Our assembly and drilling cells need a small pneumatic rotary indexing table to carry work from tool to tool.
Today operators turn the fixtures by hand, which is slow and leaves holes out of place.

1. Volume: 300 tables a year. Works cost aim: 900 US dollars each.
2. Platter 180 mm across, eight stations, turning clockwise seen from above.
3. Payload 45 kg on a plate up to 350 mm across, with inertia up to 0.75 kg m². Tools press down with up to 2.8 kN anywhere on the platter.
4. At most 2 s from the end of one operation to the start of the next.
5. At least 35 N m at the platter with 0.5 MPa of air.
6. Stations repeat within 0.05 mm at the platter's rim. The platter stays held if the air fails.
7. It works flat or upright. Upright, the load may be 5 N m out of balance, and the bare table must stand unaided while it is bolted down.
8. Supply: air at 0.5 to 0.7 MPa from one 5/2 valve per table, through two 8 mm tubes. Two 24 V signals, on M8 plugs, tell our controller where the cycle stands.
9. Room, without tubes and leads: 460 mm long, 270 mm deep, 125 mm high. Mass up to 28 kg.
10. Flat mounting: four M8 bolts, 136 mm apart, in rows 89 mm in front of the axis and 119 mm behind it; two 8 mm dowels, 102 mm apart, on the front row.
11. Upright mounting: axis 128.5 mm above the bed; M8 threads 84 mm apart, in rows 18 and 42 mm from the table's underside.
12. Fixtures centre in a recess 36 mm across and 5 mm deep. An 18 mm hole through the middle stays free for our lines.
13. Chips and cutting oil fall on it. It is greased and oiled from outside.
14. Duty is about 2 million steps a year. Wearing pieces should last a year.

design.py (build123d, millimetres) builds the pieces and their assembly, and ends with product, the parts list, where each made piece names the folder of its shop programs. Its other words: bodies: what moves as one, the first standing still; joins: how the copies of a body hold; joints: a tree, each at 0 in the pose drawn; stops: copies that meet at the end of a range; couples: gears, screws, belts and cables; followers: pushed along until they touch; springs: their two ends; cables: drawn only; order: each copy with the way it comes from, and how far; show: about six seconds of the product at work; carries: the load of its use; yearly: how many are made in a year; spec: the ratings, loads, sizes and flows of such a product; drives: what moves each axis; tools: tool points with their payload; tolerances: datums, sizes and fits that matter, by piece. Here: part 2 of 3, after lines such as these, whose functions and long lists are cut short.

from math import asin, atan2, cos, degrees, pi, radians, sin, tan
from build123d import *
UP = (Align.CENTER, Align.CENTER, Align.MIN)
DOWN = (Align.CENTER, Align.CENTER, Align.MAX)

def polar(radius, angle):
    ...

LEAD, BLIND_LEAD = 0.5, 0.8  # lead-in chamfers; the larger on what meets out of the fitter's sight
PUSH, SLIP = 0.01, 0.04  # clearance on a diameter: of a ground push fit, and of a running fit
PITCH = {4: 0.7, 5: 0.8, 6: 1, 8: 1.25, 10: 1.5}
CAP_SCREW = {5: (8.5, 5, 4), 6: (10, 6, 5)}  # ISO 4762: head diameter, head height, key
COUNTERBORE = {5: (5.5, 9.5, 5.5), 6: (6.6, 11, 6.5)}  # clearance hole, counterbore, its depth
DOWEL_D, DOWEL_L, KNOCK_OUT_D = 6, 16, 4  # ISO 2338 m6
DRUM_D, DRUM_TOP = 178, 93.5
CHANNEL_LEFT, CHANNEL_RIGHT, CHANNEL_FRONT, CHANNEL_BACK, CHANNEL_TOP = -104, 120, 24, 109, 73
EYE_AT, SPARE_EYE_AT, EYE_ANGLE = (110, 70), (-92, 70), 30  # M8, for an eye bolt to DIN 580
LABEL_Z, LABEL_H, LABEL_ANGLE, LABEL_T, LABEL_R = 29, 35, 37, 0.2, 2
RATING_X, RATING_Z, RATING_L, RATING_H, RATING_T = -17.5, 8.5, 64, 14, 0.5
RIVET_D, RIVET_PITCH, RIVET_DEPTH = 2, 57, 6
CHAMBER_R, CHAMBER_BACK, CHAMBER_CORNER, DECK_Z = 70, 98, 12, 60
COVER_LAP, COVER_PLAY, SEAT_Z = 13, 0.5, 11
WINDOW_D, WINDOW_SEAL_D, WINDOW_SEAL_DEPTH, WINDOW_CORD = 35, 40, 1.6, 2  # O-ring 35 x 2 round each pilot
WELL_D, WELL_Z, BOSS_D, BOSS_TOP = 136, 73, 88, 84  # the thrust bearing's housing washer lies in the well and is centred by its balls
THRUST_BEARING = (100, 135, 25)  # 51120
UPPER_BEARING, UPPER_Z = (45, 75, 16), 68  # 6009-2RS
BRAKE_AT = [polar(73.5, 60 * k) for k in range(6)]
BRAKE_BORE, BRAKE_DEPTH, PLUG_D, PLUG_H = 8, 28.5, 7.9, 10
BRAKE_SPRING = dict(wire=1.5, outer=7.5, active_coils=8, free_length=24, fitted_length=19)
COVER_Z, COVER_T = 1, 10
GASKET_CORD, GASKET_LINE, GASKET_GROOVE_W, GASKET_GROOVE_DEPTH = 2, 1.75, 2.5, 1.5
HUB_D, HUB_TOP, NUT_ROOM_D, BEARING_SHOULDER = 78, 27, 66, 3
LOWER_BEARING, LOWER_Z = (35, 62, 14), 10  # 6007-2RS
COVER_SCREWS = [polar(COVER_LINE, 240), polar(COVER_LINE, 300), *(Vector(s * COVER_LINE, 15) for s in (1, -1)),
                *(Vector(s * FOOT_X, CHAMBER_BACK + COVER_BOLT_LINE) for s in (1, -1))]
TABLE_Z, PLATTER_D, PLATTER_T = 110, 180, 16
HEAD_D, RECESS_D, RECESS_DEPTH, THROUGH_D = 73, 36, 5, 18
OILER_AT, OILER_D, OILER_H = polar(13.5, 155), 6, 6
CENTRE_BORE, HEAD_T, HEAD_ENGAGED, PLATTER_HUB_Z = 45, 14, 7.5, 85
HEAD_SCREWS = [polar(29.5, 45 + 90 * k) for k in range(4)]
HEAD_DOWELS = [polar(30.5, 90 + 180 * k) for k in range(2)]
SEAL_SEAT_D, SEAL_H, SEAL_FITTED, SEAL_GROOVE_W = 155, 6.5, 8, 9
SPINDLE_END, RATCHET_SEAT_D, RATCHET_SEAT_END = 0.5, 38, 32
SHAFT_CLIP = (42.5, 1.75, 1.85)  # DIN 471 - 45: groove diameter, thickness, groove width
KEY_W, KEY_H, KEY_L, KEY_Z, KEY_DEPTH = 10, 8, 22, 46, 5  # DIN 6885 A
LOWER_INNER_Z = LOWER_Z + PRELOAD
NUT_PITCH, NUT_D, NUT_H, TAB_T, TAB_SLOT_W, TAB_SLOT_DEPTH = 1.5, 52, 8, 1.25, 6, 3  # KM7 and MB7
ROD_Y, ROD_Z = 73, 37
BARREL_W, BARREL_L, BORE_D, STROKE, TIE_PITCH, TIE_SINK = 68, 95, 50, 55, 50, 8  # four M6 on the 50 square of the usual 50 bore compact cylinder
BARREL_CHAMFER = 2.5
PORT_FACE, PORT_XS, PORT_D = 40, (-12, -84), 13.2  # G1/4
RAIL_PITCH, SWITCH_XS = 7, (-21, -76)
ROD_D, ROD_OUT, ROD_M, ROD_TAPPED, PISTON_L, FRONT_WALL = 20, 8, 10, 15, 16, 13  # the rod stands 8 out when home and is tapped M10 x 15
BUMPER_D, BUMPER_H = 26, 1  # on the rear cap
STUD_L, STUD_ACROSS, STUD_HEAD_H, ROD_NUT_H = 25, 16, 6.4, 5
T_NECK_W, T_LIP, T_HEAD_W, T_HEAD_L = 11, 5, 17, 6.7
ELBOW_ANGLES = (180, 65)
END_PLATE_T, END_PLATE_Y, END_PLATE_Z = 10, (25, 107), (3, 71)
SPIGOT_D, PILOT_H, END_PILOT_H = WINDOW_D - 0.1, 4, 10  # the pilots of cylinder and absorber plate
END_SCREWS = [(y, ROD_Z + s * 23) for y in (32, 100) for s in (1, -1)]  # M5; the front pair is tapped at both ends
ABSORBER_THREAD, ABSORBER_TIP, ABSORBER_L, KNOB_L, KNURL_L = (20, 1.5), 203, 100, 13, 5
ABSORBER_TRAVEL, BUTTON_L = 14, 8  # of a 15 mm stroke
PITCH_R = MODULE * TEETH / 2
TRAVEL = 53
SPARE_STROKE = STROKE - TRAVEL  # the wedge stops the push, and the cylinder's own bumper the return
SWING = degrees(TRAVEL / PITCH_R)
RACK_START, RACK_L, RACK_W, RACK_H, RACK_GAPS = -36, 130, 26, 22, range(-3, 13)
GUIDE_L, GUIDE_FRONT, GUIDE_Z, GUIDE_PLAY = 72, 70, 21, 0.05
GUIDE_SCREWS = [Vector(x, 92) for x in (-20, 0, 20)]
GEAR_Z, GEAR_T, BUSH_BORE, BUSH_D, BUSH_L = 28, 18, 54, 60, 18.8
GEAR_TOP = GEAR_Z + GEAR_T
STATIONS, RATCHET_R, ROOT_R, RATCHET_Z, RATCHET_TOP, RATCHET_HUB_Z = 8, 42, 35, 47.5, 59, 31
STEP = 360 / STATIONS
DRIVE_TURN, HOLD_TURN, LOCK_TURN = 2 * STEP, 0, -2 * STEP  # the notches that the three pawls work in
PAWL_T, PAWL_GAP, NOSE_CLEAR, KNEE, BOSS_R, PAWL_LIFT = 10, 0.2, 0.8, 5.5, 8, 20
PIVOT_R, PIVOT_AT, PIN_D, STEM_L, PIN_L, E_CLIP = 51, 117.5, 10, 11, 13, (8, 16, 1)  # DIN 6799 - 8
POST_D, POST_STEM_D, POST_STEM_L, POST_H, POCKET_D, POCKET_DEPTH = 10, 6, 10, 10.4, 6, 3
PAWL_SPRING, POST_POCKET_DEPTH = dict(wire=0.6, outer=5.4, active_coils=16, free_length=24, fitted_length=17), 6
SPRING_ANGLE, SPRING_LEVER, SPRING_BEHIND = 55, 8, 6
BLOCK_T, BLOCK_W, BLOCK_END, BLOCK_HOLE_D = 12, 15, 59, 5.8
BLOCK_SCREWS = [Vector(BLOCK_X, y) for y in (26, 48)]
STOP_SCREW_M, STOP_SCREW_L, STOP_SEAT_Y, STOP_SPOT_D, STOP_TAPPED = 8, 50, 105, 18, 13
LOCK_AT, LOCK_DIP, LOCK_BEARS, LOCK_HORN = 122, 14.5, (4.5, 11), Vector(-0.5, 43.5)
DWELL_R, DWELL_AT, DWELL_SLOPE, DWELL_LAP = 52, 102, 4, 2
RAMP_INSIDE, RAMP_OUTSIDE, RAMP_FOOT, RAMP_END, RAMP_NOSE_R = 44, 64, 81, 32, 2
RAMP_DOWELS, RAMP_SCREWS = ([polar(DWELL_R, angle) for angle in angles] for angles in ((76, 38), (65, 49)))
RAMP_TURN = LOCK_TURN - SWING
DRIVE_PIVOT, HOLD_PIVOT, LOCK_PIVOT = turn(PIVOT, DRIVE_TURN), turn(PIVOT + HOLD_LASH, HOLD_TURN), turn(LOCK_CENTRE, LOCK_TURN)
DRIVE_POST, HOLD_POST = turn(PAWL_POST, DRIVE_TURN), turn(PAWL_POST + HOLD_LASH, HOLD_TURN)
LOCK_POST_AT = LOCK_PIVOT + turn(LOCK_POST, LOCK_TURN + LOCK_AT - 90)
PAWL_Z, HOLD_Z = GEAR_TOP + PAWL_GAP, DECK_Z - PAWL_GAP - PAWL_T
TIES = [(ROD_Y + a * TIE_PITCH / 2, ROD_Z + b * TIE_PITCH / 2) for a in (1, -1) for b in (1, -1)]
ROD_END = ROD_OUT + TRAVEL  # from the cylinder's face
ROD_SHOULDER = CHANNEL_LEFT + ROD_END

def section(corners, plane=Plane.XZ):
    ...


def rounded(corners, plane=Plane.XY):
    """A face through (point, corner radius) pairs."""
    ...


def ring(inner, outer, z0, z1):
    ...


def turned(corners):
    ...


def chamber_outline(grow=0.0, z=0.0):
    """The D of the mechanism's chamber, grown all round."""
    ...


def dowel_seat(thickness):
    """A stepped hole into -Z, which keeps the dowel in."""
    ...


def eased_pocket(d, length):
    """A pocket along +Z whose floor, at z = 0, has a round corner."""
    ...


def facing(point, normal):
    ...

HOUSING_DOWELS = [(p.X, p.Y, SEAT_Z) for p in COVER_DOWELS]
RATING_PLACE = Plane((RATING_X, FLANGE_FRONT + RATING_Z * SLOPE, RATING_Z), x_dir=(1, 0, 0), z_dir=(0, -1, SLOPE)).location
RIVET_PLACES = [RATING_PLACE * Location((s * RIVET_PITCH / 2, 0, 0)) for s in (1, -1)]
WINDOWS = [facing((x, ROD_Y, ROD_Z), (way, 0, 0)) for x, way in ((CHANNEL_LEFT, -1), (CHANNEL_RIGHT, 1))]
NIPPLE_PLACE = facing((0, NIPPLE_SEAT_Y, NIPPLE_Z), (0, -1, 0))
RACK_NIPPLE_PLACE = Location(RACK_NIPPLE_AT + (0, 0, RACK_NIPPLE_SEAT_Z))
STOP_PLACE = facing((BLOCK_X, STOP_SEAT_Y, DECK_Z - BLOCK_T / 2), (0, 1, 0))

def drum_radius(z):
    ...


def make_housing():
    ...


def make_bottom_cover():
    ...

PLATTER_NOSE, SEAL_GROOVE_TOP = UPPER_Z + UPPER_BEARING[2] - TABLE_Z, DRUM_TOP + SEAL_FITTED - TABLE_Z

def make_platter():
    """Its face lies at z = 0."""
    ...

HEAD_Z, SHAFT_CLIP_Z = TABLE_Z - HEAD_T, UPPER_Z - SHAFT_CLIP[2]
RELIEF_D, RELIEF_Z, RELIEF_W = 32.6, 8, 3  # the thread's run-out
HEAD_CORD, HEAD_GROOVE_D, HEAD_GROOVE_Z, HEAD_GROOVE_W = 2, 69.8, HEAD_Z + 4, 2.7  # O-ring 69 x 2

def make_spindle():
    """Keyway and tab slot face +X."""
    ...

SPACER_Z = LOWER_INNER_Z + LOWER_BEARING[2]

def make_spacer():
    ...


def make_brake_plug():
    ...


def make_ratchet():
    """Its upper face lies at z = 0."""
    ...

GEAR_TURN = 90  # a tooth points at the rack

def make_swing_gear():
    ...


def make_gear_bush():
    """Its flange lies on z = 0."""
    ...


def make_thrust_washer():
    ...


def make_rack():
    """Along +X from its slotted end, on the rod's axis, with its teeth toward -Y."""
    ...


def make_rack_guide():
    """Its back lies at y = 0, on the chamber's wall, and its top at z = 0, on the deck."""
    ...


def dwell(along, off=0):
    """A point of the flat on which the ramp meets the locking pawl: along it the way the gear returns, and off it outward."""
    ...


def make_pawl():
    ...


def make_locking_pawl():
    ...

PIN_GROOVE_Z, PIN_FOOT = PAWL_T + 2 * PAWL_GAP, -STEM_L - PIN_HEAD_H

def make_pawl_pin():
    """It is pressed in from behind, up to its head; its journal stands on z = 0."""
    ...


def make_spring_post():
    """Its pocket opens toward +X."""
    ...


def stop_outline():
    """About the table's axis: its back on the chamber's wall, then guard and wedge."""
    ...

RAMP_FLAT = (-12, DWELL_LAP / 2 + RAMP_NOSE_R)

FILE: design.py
def ramp_outline():
    """About the table's axis: a foot on the gear, and a nose that reaches over the locking pawl."""
    root, nose = dwell(RAMP_FLAT[0]), dwell(RAMP_FLAT[1])
    crown = polar(RAMP_OUTSIDE, DWELL_AT + 2)
    with BuildSketch() as outline:
        with BuildLine():
            Polyline(crown, nose, root, polar(RAMP_INSIDE, RAMP_FOOT))
            RadiusArc(polar(RAMP_INSIDE, RAMP_FOOT), polar(RAMP_INSIDE, RAMP_END), RAMP_INSIDE)
            Line(polar(RAMP_INSIDE, RAMP_END), polar(RAMP_OUTSIDE, RAMP_END))
            RadiusArc(polar(RAMP_OUTSIDE, RAMP_END), crown, -RAMP_OUTSIDE)
        make_face()
        fillet(outline.vertices().sort_by_distance(root)[0], 5.5)
        for corner in (crown, nose, polar(RAMP_INSIDE, RAMP_FOOT), polar(RAMP_INSIDE, RAMP_END), polar(RAMP_OUTSIDE, RAMP_END)):
            fillet(outline.vertices().sort_by_distance(corner)[0], RAMP_NOSE_R)
    return outline.sketch


def block(outline, way, screws, clear, dowels=(), lead=0):
    """It seats on z = 0, and stands up from there (way 1) or hangs down (-1)."""
    _, sink, depth = COUNTERBORE[5]
    with BuildPart() as part:
        extrude(outline, amount=BLOCK_T, dir=(0, 0, way))
        if lead:
            chamfer(part.edges().group_by(Axis((0, 0, 0), (0, 0, way)))[-1], lead)
        with Locations(*[facing(p + (0, 0, way * (BLOCK_T - depth)), (0, 0, way)) for p in screws]):
            add(eased_pocket(sink, depth), mode=Mode.SUBTRACT)
            Cylinder(clear / 2, BLOCK_T, align=DOWN, mode=Mode.SUBTRACT)
        for p in dowels:
            with Locations(facing(p, (0, 0, -way))):
                add(dowel_seat(BLOCK_T), mode=Mode.SUBTRACT)
    return part.part


def make_stop_block():
    return block(stop_outline(), -1, BLOCK_SCREWS, BLOCK_HOLE_D, lead=BLIND_LEAD)


def make_ramp():
    return block(ramp_outline(), 1, RAMP_SCREWS, COUNTERBORE[5][0], RAMP_DOWELS)


def coil(spring):
    with BuildPart() as part:
        revolve(section(ring(spring["outer"] - 2 * spring["wire"], spring["outer"], 0, spring["fitted_length"])), Axis.Z)
    return part.part


def make_pawl_spring():
    return coil(PAWL_SPRING)


def make_brake_spring():
    return coil(BRAKE_SPRING)


# ---- Absorber plate and rating plate ----
END_PLATE_HOLES = [(y - ROD_Y, z - ROD_Z) for y, z in END_SCREWS]


def end_plate_outline():
    (y0, y1), (z0, z1) = END_PLATE_Y, END_PLATE_Z
    return rounded([((y - ROD_Y, z - ROD_Z), 1) for y, z in ((y0, z0), (y1, z0), (y1, z1), (y0, z1))])


def make_absorber_plate():
    """About the absorber's axis, with its inner face at z = 0."""
    clear, sink, depth = COUNTERBORE[5]
    with BuildPart() as plate:
        extrude(end_plate_outline(), amount=END_PLATE_T)
        revolve(section([(0, 0), (0, -END_PILOT_H), (SPIGOT_D / 2, -END_PILOT_H, LEAD), (SPIGOT_D / 2, 0)]), Axis.Z)
        Hole(ABSORBER_THREAD[0] / 2)
        with Locations(*[(x, y, END_PLATE_T) for x, y in END_PLATE_HOLES]):
            CounterBoreHole(clear / 2, sink / 2, depth)
    return plate.part


def make_rating_plate():
    with BuildPart() as plate:
        with BuildSketch():
            RectangleRounded(RATING_L, RATING_H, 1)
            with GridLocations(RIVET_PITCH, 0, 2, 1):
                Circle(RIVET_D / 2 + 0.1, mode=Mode.SUBTRACT)
        extrude(amount=RATING_T)
    return plate.part


# ---- Bought: compact cylinder, along X with its mounting face at x = 0 and its ports toward -Y ----
BORE_END = -FRONT_WALL - PISTON_L - STROKE - BUMPER_H  # bore, piston, rod and seals
PISTON_X = -FRONT_WALL - SPARE_STROKE
ROD_SEAL_D, ROD_SEAL_X, SEAL_W = 26, -5, 4
ALONG_X = Plane.YZ.location


def rail_outline(play=0.0):
    """The two switch grooves of one face, which lies at y = 0."""
    with BuildSketch() as grooves:
        with GridLocations(RAIL_PITCH, 0, 2, 1):
            Rectangle(2.4 - play, 3, align=(Align.CENTER, Align.MAX))
            with Locations((0, -3.3)):
                Circle(2 - play / 2)
    return grooves.sketch


def make_cylinder_barrel():
    half = BARREL_W / 2
    with BuildPart() as barrel:
        with BuildSketch(Plane.YZ):
            add(section([(half, -half, BARREL_CHAMFER), (half, half, BARREL_CHAMFER), (-half, half, BARREL_CHAMFER), (-half, 17), (-PORT_FACE, 11),
                         (-PORT_FACE, -11), (-half, -17), (-half, -half, BARREL_CHAMFER)], Plane.XY))
            with Locations(*[Location(polar(half, a + 90), a) for a in (0, -90, 180)]):
                add(rail_outline(), mode=Mode.SUBTRACT)
        extrude(amount=BARREL_L, dir=(-1, 0, 0))
        with Locations(ALONG_X):
            add(turned([(0, 0), (SPIGOT_D / 2, 0), (SPIGOT_D / 2, PILOT_H, LEAD), (0, PILOT_H)]))
            add(turned([(0, PILOT_H), (ROD_D / 2 + 0.03, PILOT_H), (ROD_D / 2 + 0.03, -FRONT_WALL), (BORE_D / 2, -FRONT_WALL), (BORE_D / 2, BORE_END),
                        (BORE_D / 2 + 1, BORE_END), (BORE_D / 2 + 1, -BARREL_L), (0, -BARREL_L)]), mode=Mode.SUBTRACT)
            add(turned(ring(ROD_D, ROD_SEAL_D, ROD_SEAL_X, ROD_SEAL_X + SEAL_W)), mode=Mode.SUBTRACT)
        with Locations(*[facing((-BARREL_L, y - ROD_Y, z - ROD_Z), (-1, 0, 0)) for y, z in TIES]):
            CounterBoreHole(COUNTERBORE[6][0] / 2, COUNTERBORE[6][1] / 2, TIE_SINK)
        for x, inward in zip(PORT_XS, (-2, 1.5)):
            with Locations(facing((x, -PORT_FACE, 0), (0, -1, 0))):
                Cylinder(PORT_D / 2, 10, align=DOWN, mode=Mode.SUBTRACT)
            with Locations(facing((x + inward, -PORT_FACE, 0), (0, -1, 0))):
                Cylinder(2, PORT_FACE - BORE_D / 2 + 1, align=DOWN, mode=Mode.SUBTRACT)
    return barrel.part


def make_cylinder_cap():
    """The rear cap with its bumper and the circlip that keeps it."""
    face = 4 - BARREL_L
    with BuildPart() as cap:
        with Locations(ALONG_X):
            add(turned([(0, face), (BORE_D / 2 - 3, face), (BORE_D / 2 - 3, face - 2), (BORE_D / 2 + 1, face - 2), (BORE_D / 2 + 1, BORE_END),
                        (BUMPER_D / 2, BORE_END), (BUMPER_D / 2, BORE_END + BUMPER_H), (0, BORE_END + BUMPER_H)]))
        with Locations((face, 0, -BORE_D / 2)):
            Box(2, 10, 10, align=(Align.MAX, Align.CENTER, Align.CENTER), mode=Mode.SUBTRACT)
    return cap.part


def make_piston_rod():
    shoulder, rear = ROD_END, PISTON_X - PISTON_L
    r, land = BORE_D / 2 - 0.1, BORE_D / 2 - 4
    grooves = [p for a, b in ((3, 7), (9, 13)) for p in ((r, rear + a), (land, rear + a), (land, rear + b), (r, rear + b))]
    with BuildPart() as rod:
        with Locations(ALONG_X):
            add(turned([(0, rear), (r, rear, 2), *grooves, (r, PISTON_X, 2), (ROD_D / 2, PISTON_X), (ROD_D / 2, shoulder, LEAD), (ROD_M / 2, shoulder),
                        (ROD_M / 2, shoulder - ROD_TAPPED), (0, shoulder - ROD_TAPPED)]))
        with Locations(*[(shoulder, 0, s * ROD_D / 2) for s in (1, -1)]):
            Box(6, ROD_D, 3, align=(Align.MAX, Align.CENTER, Align.CENTER), mode=Mode.SUBTRACT)
    return rod.part


def cylinder_ring(inner, outer):
    with BuildPart() as part:
        with Locations(ALONG_X):
            add(turned(ring(inner, outer, 0, SEAL_W)))
    return part.part


def make_piston_seal():
    return cylinder_ring(BORE_D - 8, BORE_D + 1.2)


def make_piston_magnet():
    return cylinder_ring(BORE_D - 8, BORE_D - 1)


def make_rod_seal():
    return cylinder_ring(ROD_D - 0.9, ROD_SEAL_D)


# ---- Bought: throttle, along +Z from the port's face, with its tube socket toward +X ----
ELBOW_Z, ELBOW_D, ELBOW_REACH, STEM_BODY_D, TUBE_D, GUIDE_RING_L = 11, 16, 21, 11, 8, 1.5


def knurl(d, z0, z1, grooves):
    """The grooves of a straight knurl."""
    with BuildPart() as cutters:
        with BuildSketch(Plane.XY.offset(z0)):
            with PolarLocations(d / 2, grooves):
                RegularPolygon(0.4, 4)
        extrude(amount=z1 - z0)
    return cutters.part


def make_throttle_stem():
    with BuildPart() as stem:
        revolve(section([(2.5, -8), (PORT_D / 2, -8, 0.8), (PORT_D / 2, 0), (7.5, 0), (7.5, 3), (STEM_BODY_D / 2, 3), (STEM_BODY_D / 2, 19), (2.5, 19), (2.5, 29),
                         (4.5, 29, 0.5), (4.5, 35, 1), (0, 35), (0, ELBOW_Z + 3), (2.5, ELBOW_Z + 3)]), Axis.Z)
        for z, across, high in ((19, 12, 4.5), (24.5, 9, 2.5)):
            with BuildSketch(Plane.XY.offset(z)):
                RegularPolygon(across / 2, 6, major_radius=False)
            extrude(amount=high)
        add(knurl(9, 29, 35, 20), mode=Mode.SUBTRACT)
        with Locations(facing((0, 0, ELBOW_Z), (1, 0, 0))):
            Cylinder(2, STEM_BODY_D, align=UP, mode=Mode.SUBTRACT)
    return stem.part


def make_throttle_elbow():
    with BuildPart() as elbow:
        revolve(section([(0, 3), (ELBOW_D / 2, 3, 0.5), (ELBOW_D / 2, 19, 1), (0, 19)]), Axis.Z)
        with Locations(facing((0, 0, ELBOW_Z), (1, 0, 0))):
            add(turned([(0, 0), (5.5, 0), (5.5, 9), (6.8, 11), (6.8, ELBOW_REACH - GUIDE_RING_L), (0, ELBOW_REACH - GUIDE_RING_L)]))
            add(turned([(0, 0), (2, 0), (2, 10), (TUBE_D / 2, 10), (TUBE_D / 2, 16), (5.5, 16), (5.5, 18), (5, 18), (5, ELBOW_REACH), (0, ELBOW_REACH)]), mode=Mode.SUBTRACT)
        Hole(STEM_BODY_D / 2)
    return elbow.part


def make_throttle_ring():
    """The metal ring that guides the collar."""
    with BuildPart() as guide:
        with Locations(facing((ELBOW_REACH, 0, ELBOW_Z), (1, 0, 0))):
            add(turned([(5, -GUIDE_RING_L), (6.8, -GUIDE_RING_L), (6.8, 0, 0.4), (5, 0)]))
    return guide.part


def make_throttle_collar():
    with BuildPart() as collar:
        with Locations(facing((ELBOW_REACH, 0, ELBOW_Z), (1, 0, 0))):
            add(turned([(TUBE_D / 2, -5), (5, -5), (5.5, -3), (5, -3), (5, 1), (6.8, 1), (6.8, 3, 0.6), (TUBE_D / 2, 3, 0.6)]))
    return collar.part


# ---- Bought: reed switch, its lead's flag and plug ----
SWITCH_L, SWITCH_W, SWITCH_H, CORD_D, PLUG_L = 17, 9.4, 7.5, 2.4, 32
CLAMP_L, CLAMP_H, CLAMP_T = 13, 4.5, 0.5


def make_switch_clamp():
    """The metal clamp on the switch's front, and its screw."""
    screw_y = RAIL_PITCH / 2 - 1
    with BuildPart() as clamp:
        with Locations((0, -SWITCH_W / 2 - CLAMP_T, CLAMP_T)):
            Box(CLAMP_L, CLAMP_T, CLAMP_H, align=(Align.CENTER, Align.MIN, Align.MIN))
            Box(CLAMP_L, SWITCH_W, CLAMP_T, align=(Align.CENTER, Align.MIN, Align.MIN))
        with Locations((0, screw_y)):
            add(turned([(0, CLAMP_T), (1, CLAMP_T), (1, SWITCH_H), (1.8, SWITCH_H), (1.8, SWITCH_H + 2, 0.5), (0, SWITCH_H + 2)]))
        with Locations((0, screw_y, SWITCH_H + 2)), PolarLocations(0, 2, angular_range=180):
            Box(2.2, 0.5, 1, align=DOWN, mode=Mode.SUBTRACT)
    return clamp.part


def make_reed_switch():
    with BuildPart() as switch:
        Box(SWITCH_L, SWITCH_W, SWITCH_H, align=UP)
        chamfer(switch.edges().group_by(Axis.Z)[-1], 0.4)
        with BuildSketch(Plane.YZ):
            add(rail_outline(0.04))
        extrude(amount=SWITCH_L / 2, both=True)
        add(make_switch_clamp(), mode=Mode.SUBTRACT)
    return switch.part


def make_lead_flag():
    """Round a lead that runs along Z, flying toward +X."""
    with BuildPart() as flag:
        with BuildSketch():
            Circle(CORD_D / 2 + 0.3)
            Rectangle(20, 0.5, align=(Align.MIN, Align.CENTER))
            Circle(CORD_D / 2, mode=Mode.SUBTRACT)
        extrude(amount=5, both=True)
    return flag.part


def make_lead_plug():
    # M8 plug, along +Z from where the lead enters
    with BuildPart() as plug:
        revolve(section([(0, 0), (2.5, 0), (4.5, 10), (4.5, 20), (5, 20), (5, 26), (4, 26), (4, PLUG_L), (3, PLUG_L), (3, 26), (0, 26)]), Axis.Z)
        with Locations(*[polar(1.7, a) + (0, 0, 26) for a in (0, 100, 260)]):
            Cylinder(0.5, 5, align=UP)
    return plug.part


# ---- Bought: hydraulic absorber, along +Z from its nose ----
def make_absorber_body():
    r, end = ABSORBER_THREAD[0] / 2, ABSORBER_L - KNOB_L
    with BuildPart() as body:
        revolve(section([(3.5, 0), (r, 0, 1), (r, end, LEAD), (4, end), (4, ABSORBER_L), (0, ABSORBER_L), (0, ABSORBER_TRAVEL + 9),
                         (6.5, ABSORBER_TRAVEL + 9), (6.5, 4), (3.5, 4)]), Axis.Z)
    return body.part


def make_absorber_knob():
    """The dial, and a knurled end to turn it by."""
    grip = ABSORBER_L - KNURL_L
    with BuildPart() as knob:
        revolve(section([(4, ABSORBER_L - KNOB_L), (9.5, ABSORBER_L - KNOB_L), (9.5, grip, LEAD), (8.5, grip), (8.5, ABSORBER_L, 1), (4, ABSORBER_L)]), Axis.Z)
        add(knurl(17, grip, ABSORBER_L, 36), mode=Mode.SUBTRACT)
    return knob.part


def make_absorber_plunger():
    piston = ABSORBER_TRAVEL + 4
    with BuildPart() as plunger:
        revolve(section([(0, -1 - BUTTON_L), (7, -1 - BUTTON_L, 1), (7, -1), (3, -1), (3, piston), (6, piston), (6, piston + 4), (0, piston + 4)]), Axis.Z)
    return plunger.part


# ---- Bought: bearings, rings and fasteners, to their standards
def bearing_ring(size, outer):
    # balls, cage and seals are one body with the outer ring
    bore, outside, width = size
    step, ball = bore + 0.32 * (outside - bore), 0.14 * (outside - bore)
    corners = [(step / 2 + 0.1, 0), (outside / 2, 0, LEAD), (outside / 2, width, LEAD), (step / 2 + 0.1, width)] if outer else \
              [(bore / 2, 0, LEAD), (step / 2, 0), (step / 2, width), (bore / 2, width, LEAD)]
    with BuildPart() as race:
        revolve(section(corners), Axis.Z)
        with Locations((0, 0, width / 2)):
            Torus((bore + outside) / 4, ball if outer else ball + SLIP, mode=Mode.ADD if outer else Mode.SUBTRACT)
    return race.part


def make_upper_bearing_outer():
    return bearing_ring(UPPER_BEARING, True)


def make_upper_bearing_inner():
    return bearing_ring(UPPER_BEARING, False)


def make_lower_bearing_outer():
    return bearing_ring(LOWER_BEARING, True)


def make_lower_bearing_inner():
    return bearing_ring(LOWER_BEARING, False)


RACE_T, BALL_D, BALLS = 7, 12.7, 20
BALL_TRACK = (THRUST_BEARING[0] + THRUST_BEARING[1]) / 4


def make_thrust_bearing_seat():
    """Housing washer, balls and cage."""
    bore, outside, high = THRUST_BEARING
    with BuildPart() as seat:
        revolve(section(ring(bore + 2, outside, 0, RACE_T)), Axis.Z)
        revolve(section(ring(bore + 2, outside - 2, high / 2 - 1, high / 2 + 1)), Axis.Z)
        with Locations((0, 0, high / 2)), PolarLocations(BALL_TRACK, BALLS, 9):
            Sphere(BALL_D / 2)
    return seat.part


def make_thrust_bearing_washer():
    bore, outside, high = THRUST_BEARING
    with BuildPart() as washer:
        revolve(section(ring(bore, outside, high - RACE_T, high)), Axis.Z)
        with Locations((0, 0, high / 2)):
            Torus(BALL_TRACK, BALL_D / 2 + 0.01, mode=Mode.SUBTRACT)
    return washer.part


def open_ring(inner, outer, thick, gap):
    # a circlip without its lugs
    with BuildPart() as clip:
        revolve(section(ring(inner, outer, 0, thick)), Axis.Z)
        Box(outer, gap, thick, align=(Align.MAX, Align.CENTER, Align.MIN), mode=Mode.SUBTRACT)
    return clip.part


def make_shaft_circlip():
    return open_ring(SHAFT_CLIP[0], SHAFT_CLIP[0] + 9, SHAFT_CLIP[1], 4)


def make_pawl_clip():
    return open_ring(*E_CLIP, 6.8)


def make_rim_seal():
    """The V-ring as fitted, with its back at z = 0: it is stretched on its seat, and its lip is bent up by the rim."""
    seat = SEAL_SEAT_D / 2
    with BuildPart() as seal:
        revolve(section([(seat, 0), (seat, -6.7), (seat + SEAL_H, -SEAL_FITTED - 0.2), (seat + SEAL_H + 0.2, 0.5 - SEAL_FITTED), (seat + 1.5, -5.8),
                         (seat + SEAL_H, -5), (seat + 4, 0)]), Axis.Z)
    return seal.part


def make_cover_gasket():
    """The O-ring as it lies in the cover's groove."""
    line = chamber_outline(GASKET_LINE).wire()
    with BuildPart() as gasket:
        with BuildSketch(Plane(line @ 0, z_dir=line % 0)):
            Circle(GASKET_CORD / 2)
        sweep(path=line)
    return gasket.part


def make_head_seal():
    with BuildPart() as seal:
        Torus((HEAD_GROOVE_D + HEAD_D) / 4, HEAD_CORD / 2)
    return seal.part


def make_window_seal():
    with BuildPart() as seal:
        Torus((WINDOW_D + WINDOW_CORD) / 2, WINDOW_CORD / 2)
    return seal.part


def make_key():
    with BuildPart() as key:
        with BuildSketch(Plane.YZ):
            SlotOverall(KEY_L, KEY_W, rotation=90)
        extrude(amount=KEY_H)
        chamfer(key.edges().group_by(Axis.X)[-1], LEAD)
    return key.part


def make_spindle_nut():
    with BuildPart() as nut:
        revolve(section([(LOWER_BEARING[0] / 2, 0), (NUT_D / 2, 0, LEAD), (NUT_D / 2, NUT_H - 2.3), (NUT_D / 2 - 4, NUT_H), (LOWER_BEARING[0] / 2, NUT_H)]), Axis.Z)
        with PolarLocations(NUT_D / 2, 4):
            Box(4, 5, NUT_H, align=UP, mode=Mode.SUBTRACT)
    return nut.part


def make_tab_washer():
    """One tab lies in the spindle's slot, and one is bent down into the nut."""
    r, rim = LOWER_BEARING[0] / 2, NUT_D / 2 - 4
    with BuildPart() as washer:
        revolve(section([(r, 0), (rim, 0), (rim + 6, -3.4), (rim + 6.6, -2.3), (rim, TAB_T), (r, TAB_T)]), Axis.Z)
        with Locations((r, 0, 0)):
            Box(2 * TAB_SLOT_DEPTH - 1, TAB_SLOT_W - 0.4, TAB_T, align=UP)
        with Locations((-rim - 3, 0, -1)):
            Box(TAB_T, 4.6, 5, align=DOWN)
    return washer.part


def cap_screw(d, length):
    head, high, key = CAP_SCREW[d]
    with BuildPart() as screw:
        revolve(section([(0, -length), (d / 2, -length, 0.6), (d / 2, 0), (head / 2, 0), (head / 2, high, 0.4), (0, high)]), Axis.Z)
        with BuildSketch(Plane.XY.offset(high)):
            RegularPolygon(key / 2, 6, major_radius=False)
        extrude(amount=-0.55 * high, mode=Mode.SUBTRACT)
    return screw.part


def make_short_screw():
    return cap_screw(5, 14)


def make_guide_screw():
    return cap_screw(5, 45)


def make_head_screw():
    return cap_screw(6, 12)


def make_cylinder_screw():
    return cap_screw(6, 100)


def thin_nut(d, across, high):
    with BuildPart() as nut:
        with BuildSketch():
            RegularPolygon(across / 2, 6, major_radius=False)
        extrude(amount=high)
        revolve(section([(d / 2, 0), (across * 0.58, 0, across * 0.08), (across * 0.58, high, across * 0.08), (d / 2, high)]), Axis.Z, mode=Mode.INTERSECT)
    return nut.part


def make_rod_nut():
    return thin_nut(ROD_M, STUD_ACROSS, ROD_NUT_H)


def make_rod_stud():
    with BuildPart() as stud:
        add(thin_nut(ROD_M, STUD_ACROSS, STUD_HEAD_H))
        revolve(section([(0, -STUD_L), (ROD_M / 2, -STUD_L, 0.6), (ROD_M / 2, STUD_HEAD_H), (0, STUD_HEAD_H)]), Axis.Z)
    return stud.part


def make_stop_screw():
    with BuildPart() as screw:
        revolve(section([(0, -STOP_SCREW_L), (STOP_SCREW_M / 2, -STOP_SCREW_L, 0.6), (STOP_SCREW_M / 2, 0), (0, 0)]), Axis.Z)
        with BuildSketch():
            RegularPolygon(2, 6, major_radius=False)
        extrude(amount=-5, mode=Mode.SUBTRACT)
    return screw.part


def make_stop_nut():
    return thin_nut(STOP_SCREW_M, 13, 4)


def make_absorber_nut():
    return thin_nut(ABSORBER_THREAD[0], 26, 8)


def make_dowel():
    # at its nominal size; m6 is driven into the reamed hole
    return turned([(0, 0), (DOWEL_D / 2, 0, 0.6), (DOWEL_D / 2, DOWEL_L, 0.6), (0, DOWEL_L)])


def make_eye_bolt():
    with BuildPart() as eye:
        revolve(section([(0, -13), (4, -13, 0.8), (4, 0), (10, 0), (10, 3), (7, 6), (0, 6)]), Axis.Z)
        with Locations(facing((0, 0, 18), (1, 0, 0))):
            Torus(14, 4)
    return eye.part


def make_grease_nipple():
    with BuildPart() as nipple:
        revolve(section([(1, -5.5), (3, -5.5, 0.5), (3, 3), (2.2, 4.5), (2.2, 6), (3.2, 7.2), (3.2, 8.5), (2, 10), (1, 10)]), Axis.Z)
        with BuildSketch():
            RegularPolygon(3.5, 6, major_radius=False)
            Circle(1, mode=Mode.SUBTRACT)
        extrude(amount=3)
    return nipple.part


def make_ball_oiler():
    with BuildPart() as oiler:
        revolve(section([(0, -OILER_H), (OILER_D / 2 + 0.01, -OILER_H, 0.4), (OILER_D / 2 + 0.01, 0, 0.3), (1.6, 0), (1.6, -1), (0, -1)]), Axis.Z)
        with Locations((0, 0, -1.4)):
            Sphere(1.4)
    return oiler.part


def make_drive_rivet():
    """Its six ribs bite into the hole."""
    core = RIVET_D / 2 - 0.15
    with BuildPart() as rivet:
        revolve(section([(0, -5), (core, -5, 0.3), (core, 0), (1.9, 0), (1.9, 0.4), (1, 1.1), (0, 1.3)]), Axis.Z)
        with BuildSketch():
            with PolarLocations(core - 0.05, 6):
                Rectangle(0.46, 0.25)
        extrude(amount=-4)
    return rivet.part


def make_warning_label():
    low, high = drum_radius(LABEL_Z), drum_radius(LABEL_Z + LABEL_H)
    with BuildPart() as label:
        revolve(section([(low, 0), (low + LABEL_T, 0), (high + LABEL_T, LABEL_H), (high, LABEL_H)]), Axis.Z, LABEL_ANGLE)
        fillet(label.edges().sort_by(SortBy.LENGTH)[:4], LABEL_R)
    return label.part


# ---- Places ----
CYLINDER = Location((CHANNEL_LEFT, ROD_Y, ROD_Z))
THROTTLES = [CYLINDER * Plane((x, -PORT_FACE, 0), x_dir=(cos(radians(a)), 0, sin(radians(a))), z_dir=(0, -1, 0)).location for x, a in zip(PORT_XS, ELBOW_ANGLES)]
SWITCHES = [CYLINDER * Location((x, 0, BARREL_W / 2)) for x in SWITCH_XS]
END_PLATE = Location((CHANNEL_RIGHT, ROD_Y, ROD_Z)) * ALONG_X
ABSORBER = Location((ABSORBER_TIP - ABSORBER_L, ROD_Y, ROD_Z)) * ALONG_X
BELOW = Rotation(180, 0, 0)
# Each pawl spring: the middle of its post's foot, the way the spring pushes, and whether the post hangs from the deck.
SPRING_POSTS = [(DRIVE_POST + (0, 0, GEAR_TOP), DRIVE_TURN + SPRING_ANGLE, False), (LOCK_POST_AT + (0, 0, DECK_Z), LOCK_TURN + LOCK_AT - 90, True),
                (HOLD_POST + (0, 0, DECK_Z), HOLD_TURN + SPRING_ANGLE, True)]
POSTS = [Location(at, angle) * (BELOW if hangs else Location()) for at, angle, hangs in SPRING_POSTS]
PAWL_SPRINGS = [post * facing((POST_D / 2 - POST_POCKET_DEPTH, 0, POST_H / 2), (1, 0, 0)) for post in POSTS]
PINS = [Location(DRIVE_PIVOT + (0, 0, GEAR_TOP), DRIVE_TURN + PIVOT_AT), Location(LOCK_PIVOT + (0, 0, DECK_Z), LOCK_TURN + LOCK_AT) * BELOW,
        Location(HOLD_PIVOT + (0, 0, DECK_Z), HOLD_TURN + PIVOT_AT) * BELOW]
BRAKE_Z = DRUM_TOP - BRAKE_DEPTH
RAMP = Location((0, 0, GEAR_TOP), RAMP_TURN)
STUD = Location((RACK_START + T_LIP + T_HEAD_L - STUD_HEAD_H, ROD_Y, ROD_Z)) * ALONG_X * Rotation(0, 0, 90)  # its head pushes on the slot's floor

# ---- Switch leads: over the cylinder's end and into a hank on the floor ----
HANK = Plane((-232, 41, 12), z_dir=(-52, -12, -3), x_dir=(-12, 52, 0))
HANK_L, HANK_R, HANK_TURNS = 52, 7.3, 19


def in_hank(strand, along, spread=2.8):
    """A point of one of the five strands that lie inside the hank."""
    return HANK.from_local_coords(polar(spread, 60 * strand) + (0, 0, along))


def lead_start(switch):
    return (switch * Location((-SWITCH_L / 2, 0, SWITCH_H - 3))).position


PLUG_STARTS, PLUG_WAY = [Vector(-312, 30, 5), Vector(-310, 14, 5)], Vector(-0.95, -0.3, 0).normalized()
LEADS = [
    [lead_start(SWITCHES[0]), (-142, 74, 86), (-160, 75, 91), (-181, 73, 89), (-192, 65, 85), (-206, 58, 66), (-217, 50, 40), (-224, 44, 21),
     in_hank(0, 0), in_hank(0, HANK_L), (-298, 42, 8), (-305, 32, 12), in_hank(1, HANK_L), in_hank(1, 0), (-216, 47, 24), (-206, 46, 30), (-204, 40, 19),
     (-218, 36, 8), *[in_hank(1.5 * k + 3, HANK_L * k / (4 * HANK_TURNS), HANK_R) for k in range(4 * HANK_TURNS + 1)], PLUG_STARTS[0] - PLUG_WAY * 10, PLUG_STARTS[0]],
    [lead_start(SWITCHES[1]), (-195, 75, 88), (-208, 76, 91), (-219, 72, 85), (-223, 68, 75), (-226, 56, 48), (-225, 45, 26),
     in_hank(2, 0), in_hank(2, HANK_L), (-298, 30, 3), (-304, 20, 8), in_hank(3, HANK_L), in_hank(3, 0), (-215, 42, 22), (-205, 40, 21), (-209, 36, 10),
     in_hank(4, 0), in_hank(4, HANK_L), PLUG_STARTS[1] - PLUG_WAY * 10, PLUG_STARTS[1]],
]
LEADS = [[Vector(p) for p in lead] for lead in LEADS]


def heading(lead, k):
    before, after = lead[k] - lead[max(k - 1, 0)], lead[min(k + 1, len(lead) - 1)] - lead[k]
    return sum((v.normalized() for v in (before, after) if v.length), Vector()).normalized()


def flag_place(lead, k, flies):
    way = heading(lead, k)
    return Plane(lead[k], x_dir=Vector(flies) - way * way.dot(Vector(flies)), z_dir=way).location


FLAGS = [flag_place(LEADS[0], 3, (-0.5, 0.3, 1)), flag_place(LEADS[1], 4, (0.8, -0.6, 0))]

if __name__ == "__main__":
    short_screw, dowel, a_pawl = make_short_screw(), make_dowel(), make_pawl()
    assembly = Compound(children=[
        Location() * make_housing(),  # Housing-1
        Location() * make_bottom_cover(),  # Bottom cover-1
        Location((0, 0, SEAT_Z - GASKET_GROOVE_DEPTH / 2)) * make_cover_gasket(),  # Cover gasket-1
        Location((0, 0, TABLE_Z)) * make_platter(),  # Platter-1
        Location() * make_spindle(),  # Spindle-1
        Location((0, 0, HEAD_GROOVE_Z + HEAD_GROOVE_W / 2)) * make_head_seal(),  # Head seal-1

        Location(OILER_AT + (0, 0, TABLE_Z - RECESS_DEPTH)) * make_ball_oiler(),  # Ball oiler-1
        Location((0, 0, WELL_Z)) * make_thrust_bearing_seat(),  # Thrust bearing seat-1
        Location((0, 0, WELL_Z)) * make_thrust_bearing_washer(),  # Thrust bearing washer-1
        Location((0, 0, UPPER_Z)) * make_upper_bearing_outer(),  # Upper bearing outer-1
        Location((0, 0, UPPER_Z)) * make_upper_bearing_inner(),  # Upper bearing inner-1
        Location((0, 0, UPPER_Z - SHAFT_CLIP[1])) * make_shaft_circlip(),  # Shaft circlip-1
        Location((0, 0, LOWER_Z)) * make_lower_bearing_outer(),  # Lower bearing outer-1
        Location((0, 0, LOWER_INNER_Z)) * make_lower_bearing_inner(),  # Lower bearing inner-1
        Location((0, 0, LOWER_INNER_Z - TAB_T)) * make_tab_washer(),  # Tab washer-1
        Location((0, 0, LOWER_INNER_Z - TAB_T - NUT_H)) * make_spindle_nut(),  # Spindle nut-1
        Location((0, 0, TABLE_Z + SEAL_GROOVE_TOP)) * make_rim_seal(),  # Rim seal-1
        *[Location(p + (0, 0, BRAKE_Z)) * make_brake_spring() for p in BRAKE_AT],  # Brake spring
        *[Location(p + (0, 0, TABLE_Z - PLATTER_T - PLUG_H)) * make_brake_plug() for p in BRAKE_AT],  # Brake plug
        Location((RATCHET_SEAT_D / 2 - KEY_DEPTH, 0, KEY_Z)) * make_key(),  # Key-1
        Location((0, 0, RATCHET_TOP)) * make_ratchet(),  # Ratchet-1
        Location((0, 0, SPACER_Z)) * make_spacer(),  # Spacer-1
        Location((0, 0, GEAR_Z), GEAR_TURN) * make_swing_gear(),  # Swing gear-1
        Location((0, 0, GEAR_TOP)) * make_gear_bush(),  # Gear bush-1
        Location((0, 0, HUB_TOP)) * make_thrust_washer(),  # Thrust washer-1
        Location(DRIVE_PIVOT + (0, 0, PAWL_Z), DRIVE_TURN) * a_pawl,  # Pawl-1
        Location(HOLD_PIVOT + (0, 0, HOLD_Z), HOLD_TURN) * a_pawl,  # Pawl-2
        Location(LOCK_PIVOT + (0, 0, HOLD_Z), LOCK_TURN + LOCK_DIP) * make_locking_pawl(),  # Locking pawl-1
        *[place * make_pawl_pin() for place in PINS],  # Pawl pin
        *[place * Location((0, 0, PIN_GROOVE_Z)) * make_pawl_clip() for place in PINS],  # Pawl clip
        *[place * make_spring_post() for place in POSTS],  # Spring post
        *[place * make_pawl_spring() for place in PAWL_SPRINGS],  # Pawl spring
        Location((0, 0, DECK_Z)) * make_stop_block(),  # Stop block-1
        STOP_PLACE * Location((0, 0, BLOCK_END + STOP_SCREW_L - STOP_SEAT_Y)) * make_stop_screw(),  # Stop screw-1
        STOP_PLACE * make_stop_nut(),  # Stop nut-1
        RAMP * make_ramp(),  # Ramp-1
        Location((RACK_START, ROD_Y, ROD_Z)) * make_rack(),  # Rack-1
        STUD * make_rod_stud(),  # Rod stud-1
        Location((ROD_SHOULDER, ROD_Y, ROD_Z)) * ALONG_X * make_rod_nut(),  # Rod nut-1
        Location((0, CHAMBER_BACK, DECK_Z)) * make_rack_guide(),  # Rack guide-1
        CYLINDER * make_cylinder_barrel(),  # Cylinder barrel-1
        CYLINDER * make_cylinder_cap(),  # Cylinder cap-1
        CYLINDER * Location((ROD_SEAL_X, 0, 0)) * make_rod_seal(),  # Rod seal-1
        CYLINDER * make_piston_rod(),  # Piston rod-1
        CYLINDER * Location((PISTON_X - 7, 0, 0)) * make_piston_seal(),  # Piston seal-1
        CYLINDER * Location((PISTON_X - 13, 0, 0)) * make_piston_magnet(),  # Piston magnet-1
        *[place * make_throttle_stem() for place in THROTTLES],  # Throttle stem
        *[place * make_throttle_elbow() for place in THROTTLES],  # Throttle elbow
        *[place * make_throttle_ring() for place in THROTTLES],  # Throttle ring
        *[place * make_throttle_collar() for place in THROTTLES],  # Throttle collar
        *[place * make_reed_switch() for place in SWITCHES],  # Reed switch
        *[place * make_switch_clamp() for place in SWITCHES],  # Switch clamp
        *[place * make_lead_flag() for place in FLAGS],  # Lead flag
        *[facing(p, PLUG_WAY) * make_lead_plug() for p in PLUG_STARTS],  # Lead plug
        *[place * Location((0, 0, -WINDOW_SEAL_DEPTH / 2)) * make_window_seal() for place in WINDOWS],  # Window seal
        END_PLATE * make_absorber_plate(),  # Absorber plate-1
        ABSORBER * make_absorber_body(),  # Absorber body-1
        ABSORBER * make_absorber_knob(),  # Absorber knob-1
        ABSORBER * make_absorber_plunger(),  # Absorber plunger-1
        END_PLATE * Location((0, 0, END_PLATE_T)) * make_absorber_nut(),  # Absorber nut-1
        Location((*EYE_AT, CHANNEL_TOP), EYE_ANGLE) * make_eye_bolt(),  # Eye bolt-1
        *[place * make_grease_nipple() for place in (NIPPLE_PLACE, RACK_NIPPLE_PLACE)],  # Grease nipple
        Location((0, 0, LABEL_Z), -90 - LABEL_ANGLE / 2) * make_warning_label(),  # Warning label-1
        RATING_PLACE * make_rating_plate(),  # Rating plate-1
        *[place * Location((0, 0, RATING_T)) * make_drive_rivet() for place in RIVET_PLACES],  # Drive rivet
        *[Location(p + (0, 0, COVER_Z + COUNTERBORE[5][2])) * BELOW * short_screw for p in COVER_SCREWS],  # Short screw
        *[Location(p + (0, 0, DECK_Z - BLOCK_T + COUNTERBORE[5][2])) * BELOW * short_screw for p in BLOCK_SCREWS],  # Short screw
        *[RAMP * Location(p + (0, 0, BLOCK_T - COUNTERBORE[5][2])) * short_screw for p in RAMP_SCREWS],  # Short screw
        *[END_PLATE * Location((x, y, END_PLATE_T - COUNTERBORE[5][2])) * short_screw for x, y in END_PLATE_HOLES],  # Short screw
        *[Location(p + (0, 0, GUIDE_Z)) * BELOW * make_guide_screw() for p in GUIDE_SCREWS],  # Guide screw
        *[Location(p + (0, 0, PLATTER_HUB_Z + COUNTERBORE[6][2])) * BELOW * make_head_screw() for p in HEAD_SCREWS],  # Head screw
        *[facing((CHANNEL_LEFT - BARREL_L + TIE_SINK, y, z), (-1, 0, 0)) * make_cylinder_screw() for y, z in TIES],  # Cylinder screw
        *[Location(Vector(p) - (0, 0, DOWEL_L / 2)) * dowel for p in HOUSING_DOWELS],  # Dowel
        *[RAMP * Location(p - (0, 0, DOWEL_L / 2)) * dowel for p in RAMP_DOWELS],  # Dowel
        *[Location(p + (0, 0, HEAD_Z - DOWEL_L / 2)) * dowel for p in HEAD_DOWELS],  # Dowel
    ])


# ---- Product ----
def copies(name, first, last=None):
    return [f"{name}-{k}" for k in (range(first, last + 1) if last else range(1, first + 1))]


def made(material, finish, **more):
    return {"material": material, "finish": finish, **more}


def bought(name, material, finish, grams, **more):
    return {"bought": name, "material": material, "finish": finish, "grams": grams, **more}


def thread(male, d, pitch, start, end):
    return {"male": male, "d": d, "pitch": pitch, "from": list(start), "to": list(end)}


def put(names, way, travel):
    return {"put": names if isinstance(names, list) else [names], "from": list(way), "travel": travel}


def hinge(name, on, moves, at, **more):
    return {"name": name, "type": "hinge", "on": on, "moves": moves, "at": list(at), "axis": [0, 0, 1], **more}


def spring(copy, place, length, on, presses):
    return {"copy": copy, "from": [on, list(place.position)], "to": [presses, list((place * Location((0, 0, length))).position)]}


BEIGE = "#d9d5c0 paint"
ABOVE, UNDER, LEFT, RIGHT, FRONT, BACK = (0, 0, 1), (0, 0, -1), (-1, 0, 0), (1, 0, 0), (0, -1, 0), (0, 1, 0)
AIR_CYLINDER = "compact air cylinder 50 x 55, double acting, magnetic piston, 1 MPa"
THROTTLE = "meter-out elbow throttle G1/4 for 8 mm tube"
REED_SWITCH = "reed switch for cylinders, 24 V 100 mA, with clamp screw and lead"
SHOCK_ABSORBER = "adjustable hydraulic shock absorber M20 x 1.5, 15 mm stroke, 25 J"
PISTON_AREA = pi * BORE_D ** 2 / 4

MADE = {
    "Housing": made("cast iron", BEIGE),
    "Bottom cover": made("cast iron", "cast iron"),
    "Platter": made("steel C45", "steel"),
    "Spindle": made("alloy steel 42CrMo4", "polished steel", threads=[thread(True, LOWER_BEARING[0], NUT_PITCH, (0, 0, SPINDLE_END), (0, 0, RELIEF_Z))]),
    "Spacer": made("steel C45", "steel"),
    "Brake plug": made("phosphor bronze", "bronze"),
    "Ratchet": made("tool steel O1", "steel"),
    "Swing gear": made("alloy steel 42CrMo4", "steel"),
    "Gear bush": made("sintered bronze", "bronze"),  # oil-filled, as a fixture covers the oiler
    "Thrust washer": made("acetal (POM)", "black plastic"),
    "Rack": made("alloy steel 42CrMo4", "steel"),
    "Rack guide": made("phosphor bronze", "bronze"),
    "Pawl": made("tool steel O1", "steel"),
    "Locking pawl": made("tool steel O1", "steel"),
    "Pawl pin": made("case-hardening steel 16MnCr5", "steel"),
    "Spring post": made("free-cutting steel 11SMnPb30", "steel"),
    "Pawl spring": made("spring steel", "steel"),
    "Brake spring": made("spring steel", "steel"),
    "Stop block": made("tool steel O1", "steel"),
    "Ramp": made("tool steel O1", "steel"),
    "Absorber plate": made("steel C45", "zinc steel", threads=[thread(False, *ABSORBER_THREAD, (0, 0, -END_PILOT_H), (0, 0, END_PLATE_T))]),
    "Rating plate": made("aluminium 5052-H32", "black paint"),
}

BOUGHT = {
    "Cylinder barrel": bought(AIR_CYLINDER, "aluminium 6063-T6", "aluminium", 690,
                              threads=[thread(False, PORT_D, 1.337, (x, -PORT_FACE, 0), (x, 10 - PORT_FACE, 0)) for x in PORT_XS]),
    "Cylinder cap": bought(AIR_CYLINDER, "aluminium 6061-T6", "aluminium", 50),
    "Piston rod": bought(AIR_CYLINDER, "steel C45", "chrome", 270, threads=[thread(False, ROD_M, PITCH[ROD_M], (ROD_END, 0, 0), (ROD_END - ROD_TAPPED, 0, 0))]),
    "Piston seal": bought(AIR_CYLINDER, "rubber NBR", "black rubber", 3),
    "Rod seal": bought(AIR_CYLINDER, "rubber NBR", "black rubber", 1),
    "Piston magnet": bought(AIR_CYLINDER, "ferrite", "dark grey plastic", 8),
    "Throttle stem": bought(THROTTLE, "brass C360", "#b9ad8e metal", 28, threads=[thread(True, PORT_D, 1.337, (0, 0, 0), (0, 0, -8))]),
    "Throttle elbow": bought(THROTTLE, "PBT-GF30", "black plastic", 6),
    "Throttle ring": bought(THROTTLE, "brass C360", "nickel", 0.8),
    "Throttle collar": bought(THROTTLE, "acetal (POM)", "#4038b0 plastic", 1),
    "Reed switch": bought(REED_SWITCH, "PA6", "black plastic", 2),
    "Switch clamp": bought(REED_SWITCH, "stainless steel 304", "steel", 1),
    "Lead flag": bought("cable flag 20 x 10", "PVC", "#d6d020 plastic", 0.2),
    "Lead plug": bought("M8 sensor plug, 3 pins, keyed, 30 V 3 A", "PA6", "grey plastic", 6),
    "Absorber body": bought(SHOCK_ABSORBER, "steel C45", "blackened steel", 190, threads=[thread(True, *ABSORBER_THREAD, (0, 0, 0), (0, 0, ABSORBER_L - KNOB_L))]),
    "Absorber knob": bought(SHOCK_ABSORBER, "aluminium 6061-T6", "#d8501e paint", 6),
    "Absorber plunger": bought(SHOCK_ABSORBER, "steel C45", "chrome", 18),
    "Absorber nut": bought("absorber lock nut M20 x 1.5, 26 across flats", "steel C45", "blackened steel", 17, threads=[thread(False, *ABSORBER_THREAD, (0, 0, 0), (0, 0, 8))]),
    "Thrust bearing seat": bought("thrust ball bearing 51120", "bearing steel 100Cr6", "steel", 630),
    "Thrust bearing washer": bought("thrust ball bearing 51120", "bearing steel 100Cr6", "steel", 340),
    "Upper bearing outer": bought("ball bearing 6009-2RS", "bearing steel 100Cr6", "steel", 165),
    "Upper bearing inner": bought("ball bearing 6009-2RS", "bearing steel 100Cr6", "steel", 80),
    "Lower bearing outer": bought("ball bearing 6007-2RS", "bearing steel 100Cr6", "steel", 105),
    "Lower bearing inner": bought("ball bearing 6007-2RS", "bearing steel 100Cr6", "steel", 50),
    "Shaft circlip": bought("circlip DIN 471 45 x 1.75", "spring steel", "blackened steel", 7.5, flexible=True),
    "Spindle nut": bought("lock nut KM7, M35 x 1.5", "steel C45", "steel", 60, threads=[thread(False, LOWER_BEARING[0], NUT_PITCH, (0, 0, 0), (0, 0, NUT_H))]),
    "Tab washer": bought("tab washer MB7", "steel DC01", "steel", 11),
    "Key": bought("parallel key DIN 6885 A 10 x 8 x 22", "steel C45", "steel", 12),
    "Rim seal": bought("V-ring VL 160, NBR", "rubber NBR", "black rubber", 19),
    "Cover gasket": bought("O-ring 175 x 2, NBR 70", "rubber NBR", "black rubber", 2),
    "Head seal": {"bought": "ORING 69x2", "material": "rubber NBR"},
    "Window seal": {"bought": "ORING 35x2", "material": "rubber NBR"},
    "Pawl clip": {"bought": "DIN6799 8"},
    "Rod stud": {"bought": "ISO4017 M10x25"},
    "Rod nut": {"bought": "ISO4035 M10"},
    "Stop screw": {"bought": "ISO4026 M8x50"},
    "Stop nut": {"bought": "ISO4035 M8"},
    "Short screw": {"bought": "ISO4762 M5x14"},
    "Guide screw": {"bought": "ISO4762 M5x45"},
    "Head screw": {"bought": "ISO4762 M6x12"},
    "Cylinder screw": {"bought": "ISO4762 M6x100", "finish": "blackened steel"},
    "Dowel": {"bought": "ISO2338 6x16"},
    "Eye bolt": bought("eye bolt DIN 580 M8", "steel C45", "zinc steel", 55, threads=[thread(True, 8, PITCH[8], (0, 0, 0), (0, 0, -13))]),
    "Grease nipple": bought("grease nipple DIN 71412 A, M6 x 1 taper thread", "brass C360", "brass", 3, threads=[thread(True, 6, PITCH[6], (0, 0, 0), (0, 0, -5.5))]),
    "Ball oiler": bought("press-in ball oiler 6 x 6", "brass C360", "brass", 1),
    "Drive rivet": bought("round-head drive rivet 2 x 5", "steel C45", "zinc steel", 0.2),
    "Warning label": bought("self-adhesive warning label 56 x 35", "PVC", "#e4dc6a plastic", 0.5),
}

TABLE = ["Platter-1", "Spindle-1", "Head seal-1", "Ball oiler-1", "Thrust bearing washer-1", "Upper bearing inner-1", "Lower bearing inner-1", "Tab washer-1",
         "Spindle nut-1", "Key-1", "Ratchet-1", "Shaft circlip-1", "Spacer-1", "Rim seal-1", *copies("Head screw", 4), *copies("Dowel", 5, 6)]
GEAR = ["Swing gear-1", "Gear bush-1", "Thrust washer-1", "Pawl pin-1", "Pawl clip-1", "Spring post-1", "Pawl spring-1", "Ramp-1",
        *copies("Dowel", 3, 4), *copies("Short screw", 9, 10)]
CYLINDER_UNIT = ["Cylinder barrel-1", "Cylinder cap-1", "Rod seal-1", "Piston rod-1", "Piston seal-1", "Piston magnet-1"]
PICK_UP = -radians(STEP) * PITCH_R  # where the drive pawl meets the next notch's face


def index_step(count):
    """Back over one notch, take up the overtravel, and carry the table on: on the push it turns with the gear, one to one."""
    return [{"move": {"stroke": -TRAVEL}, "seconds": 0.6}, {"move": {"stroke": PICK_UP}, "seconds": 0.1},
            {"move": {"stroke": 0, "index": -STEP * count}, "seconds": 0.8}]


product = {
    "name": "Pneumatic rotary indexing table, 180 mm, eight stations",
    "yearly": 300,
    "pieces": {**{name: {"folder": name.lower().replace(" ", "_"), **piece} for name, piece in MADE.items()}, **BOUGHT},
    "bodies": {
        "frame": ["Housing-1"],
        "rack": ["Piston rod-1", "Piston seal-1", "Piston magnet-1", "Rod stud-1", "Rod nut-1", "Rack-1"],
        "gear": GEAR,
        "table": TABLE,
        "drive pawl": ["Pawl-1"],
        "holding pawl": ["Pawl-2"],
        "locking pawl": ["Locking pawl-1"],
        "plunger": ["Absorber plunger-1"],
    },
    # Every screw, the stud and the absorber go in with medium thread-locking compound, which also seals the threads of absorber and stop screw.
    "joins": [
        *[[name, "Spindle-1", "press"] for name in ("Upper bearing inner-1", "Lower bearing inner-1", "Ratchet-1")],
        ["Lower bearing outer-1", "Bottom cover-1", "press"], ["Thrust bearing washer-1", "Platter-1", "press"],
        ["Shaft circlip-1", "Spindle-1", "snap"],
        ["Ball oiler-1", "Spindle-1", "press"], ["Key-1", "Spindle-1", "press"], ["Gear bush-1", "Swing gear-1", "press"],
        *[[f"{name}-{k}", host, "press"] for name in ("Pawl pin", "Spring post") for k, host in enumerate(("Swing gear-1", "Housing-1", "Housing-1"), 1)],
        *[[f"Pawl clip-{k}", f"Pawl pin-{k}", "snap"] for k in (1, 2, 3)],
        *[[name, "Housing-1", "press"] for name in copies("Dowel", 2) + copies("Drive rivet", 2)],
        *[[name, "Swing gear-1", "press"] for name in copies("Dowel", 3, 4)],
        *[[name, "Spindle-1", "press"] for name in copies("Dowel", 5, 6)],
        *[[name, "Cylinder barrel-1", "clamp"] for name in copies("Reed switch", 2)],
        ["Warning label-1", "Housing-1", "glue"],
        ["Thrust bearing seat-1", "Housing-1", "rests"],  # the spindle's preload also presses it on the well's floor
        *[[f"Throttle collar-{k}", f"Throttle elbow-{k}", "snap"] for k in (1, 2)],
    ],
    "joints": [
        {"name": "stroke", "type": "slide", "on": "frame", "moves": "rack", "at": [0, ROD_Y, ROD_Z], "axis": [1, 0, 0], "range": [-TRAVEL, 0]},
        hinge("swing", "frame", "gear", (0, 0, GEAR_Z), range=[0, SWING]),
        hinge("index", "frame", "table", (0, 0, TABLE_Z), after={"stroke": -TRAVEL / 2}, holds_by=["Pawl-2", "Ratchet-1"]),
        hinge("drive pawl", "gear", "drive pawl", DRIVE_PIVOT + (0, 0, PAWL_Z), range=[0, PAWL_LIFT]),
        hinge("holding pawl", "frame", "holding pawl", HOLD_PIVOT + (0, 0, HOLD_Z), range=[0, PAWL_LIFT]),
        hinge("locking pawl", "frame", "locking pawl", LOCK_PIVOT + (0, 0, HOLD_Z), range=[-LOCK_DIP, 0]),
        {"name": "absorber", "type": "slide", "on": "frame", "moves": "plunger", "at": list(ABSORBER.position), "axis": [1, 0, 0], "range": [-ABSORBER_TRAVEL, 0]},
    ],
    # The push ends on the wedge and the return on the cylinder's bumper. At both ends a pawl is then kept in its notch by air. Without air the drive pawl's wedge, at 10 degrees, is not sure to hold, and the ramp's dwell is still to be tested.
    "stops": [{"joint": "stroke", "at": 0, "between": ["Pawl-1", "Stop block-1"]},
              {"joint": "stroke", "at": -TRAVEL, "between": ["Piston rod-1", "Cylinder cap-1"]},
              {"joint": "locking pawl", "at": 0, "between": ["Locking pawl-1", "Spring post-2"]}],
    "couples": [{"follows": "swing", "drive": "stroke", "ratio": -SWING / TRAVEL, "between": ["Swing gear-1", "Rack-1"]}],
    "followers": [
        {"joint": "drive pawl", "between": ["Pawl-1", "Ratchet-1"], "toward": -1},
        {"joint": "holding pawl", "between": ["Pawl-2", "Ratchet-1"], "toward": -1},
        {"joint": "locking pawl", "between": ["Locking pawl-1", "Ramp-1"], "toward": 1},
        {"joint": "absorber", "between": ["Absorber plunger-1", "Rack-1"], "toward": -1},
    ],
    "springs": [spring(f"Pawl spring-{k}", place, PAWL_SPRING["fitted_length"], on, presses) for k, (place, on, presses) in
                enumerate(zip(PAWL_SPRINGS, ("gear", "frame", "frame"), ("drive pawl", "locking pawl", "holding pawl")), 1)],
    # 0.5 MPa rated and 0.7 MPa at most on the piston, pushing; it pulls with 84% of that. The throttles set the speed.
    "drives": [{"joint": "stroke", "by": ["Cylinder barrel-1", "Piston rod-1"], "rated": round(0.5 * PISTON_AREA), "peak": round(0.7 * PISTON_AREA), "speed": 100}],
    # The brake sets two limits on the payload: 0.75 kg m2 at full speed (45 kg on a 350 mm plate; more only slower), and 5 N m of unbalance with the table upright.
    "tools": [{"on": "Platter-1", "at": [0, 0, TABLE_Z], "payload_kg": 45}],
    # Air: 0.5 to 0.7 MPa from the customer's 24 V 5/2 valve, by two 8 mm tubes into the throttles; the stop button dumps it there.
    # 24 V DC, 10 mA each, from two inputs of the customer's controller: lead 1 to the switch for "locked", lead 2 to that for "returned".
    "cables": [{"d": CORD_D, "finish": "#8c8884 plastic", "through": [["frame", list(p), list(heading(lead, k))] for k, p in enumerate(lead)]} for lead in LEADS],
    "order": [
        put("Housing-1", ABOVE, 50),
        put(copies("Pawl pin", 2, 3), ABOVE, 50),
        put([*copies("Dowel", 2), *copies("Spring post", 2, 3)], UNDER, 80),
        put("Thrust bearing seat-1", ABOVE, 30),
        put(copies("Brake spring", len(BRAKE_AT)), ABOVE, 35),
        put(copies("Brake plug", len(BRAKE_AT)), ABOVE, 15),
        # The thrust bearing comes apart: its shaft washer is pressed on the platter, whose face lies on the anvil.
        {"group": "platter", "steps": [put("Spindle-1", ABOVE, 20), put("Ball oiler-1", ABOVE, 15),
                                       put("Head seal-1", ABOVE, 15), put("Platter-1", UNDER, 120), put(copies("Head screw", 4), UNDER, 25),
                                       put(copies("Dowel", 5, 6), UNDER, 25), put("Thrust bearing washer-1", UNDER, 100),
                                       put("Rim seal-1", UNDER, 25), put(["Upper bearing outer-1", "Upper bearing inner-1"], UNDER, 90),
                                       put("Shaft circlip-1", UNDER, 70), put("Key-1", RIGHT, 12)]},
        put("@platter", ABOVE, 110),
        put("Ratchet-1", UNDER, 70),
        put("Spacer-1", UNDER, 40),
        put(["Stop block-1", "Rack guide-1"], UNDER, 70),
        put(copies("Short screw", 7, 8) + copies("Guide screw", 3), UNDER, 75),
        put("Stop screw-1", BACK, 60),
        put("Stop nut-1", BACK, 15),
        put(["Pawl-2", "Locking pawl-1"], UNDER, 70),
        put("Pawl clip-2", polar(1, LOCK_TURN + LOCK_AT), 12),
        put("Pawl clip-3", polar(1, HOLD_TURN + PIVOT_AT), 12),
        put(copies("Pawl spring", 2, 3), UNDER, 70),
        put("Window seal-1", LEFT, 10),
        put("Window seal-2", RIGHT, 10),
        {"group": "drive", "steps": [put(CYLINDER_UNIT, LEFT, 20), {"group": "stud", "steps": [put("Rod stud-1", RIGHT, 20), put("Rod nut-1", LEFT, 25)]},
                                     put("@stud", RIGHT, 20), put("Rack-1", ABOVE, 25)]},
        put("@drive", LEFT, 210),
        put(copies("Cylinder screw", 4), LEFT, 115),
        {"group": "gear", "steps": [put("Swing gear-1", ABOVE, 20), put("Gear bush-1", ABOVE, 25), put("Pawl pin-1", UNDER, 35),
                                    put(["Spring post-1", *copies("Dowel", 3, 4)], ABOVE, 20), put(["Pawl-1", "Ramp-1"], ABOVE, 20),
                                    put(copies("Short screw", 9, 10), ABOVE, 20), put("Pawl clip-1", polar(1, DRIVE_TURN + PIVOT_AT), 15),
                                    put("Pawl spring-1", ABOVE, 20)]},
        put("@gear", UNDER, 70),
        put("Thrust washer-1", UNDER, 35),
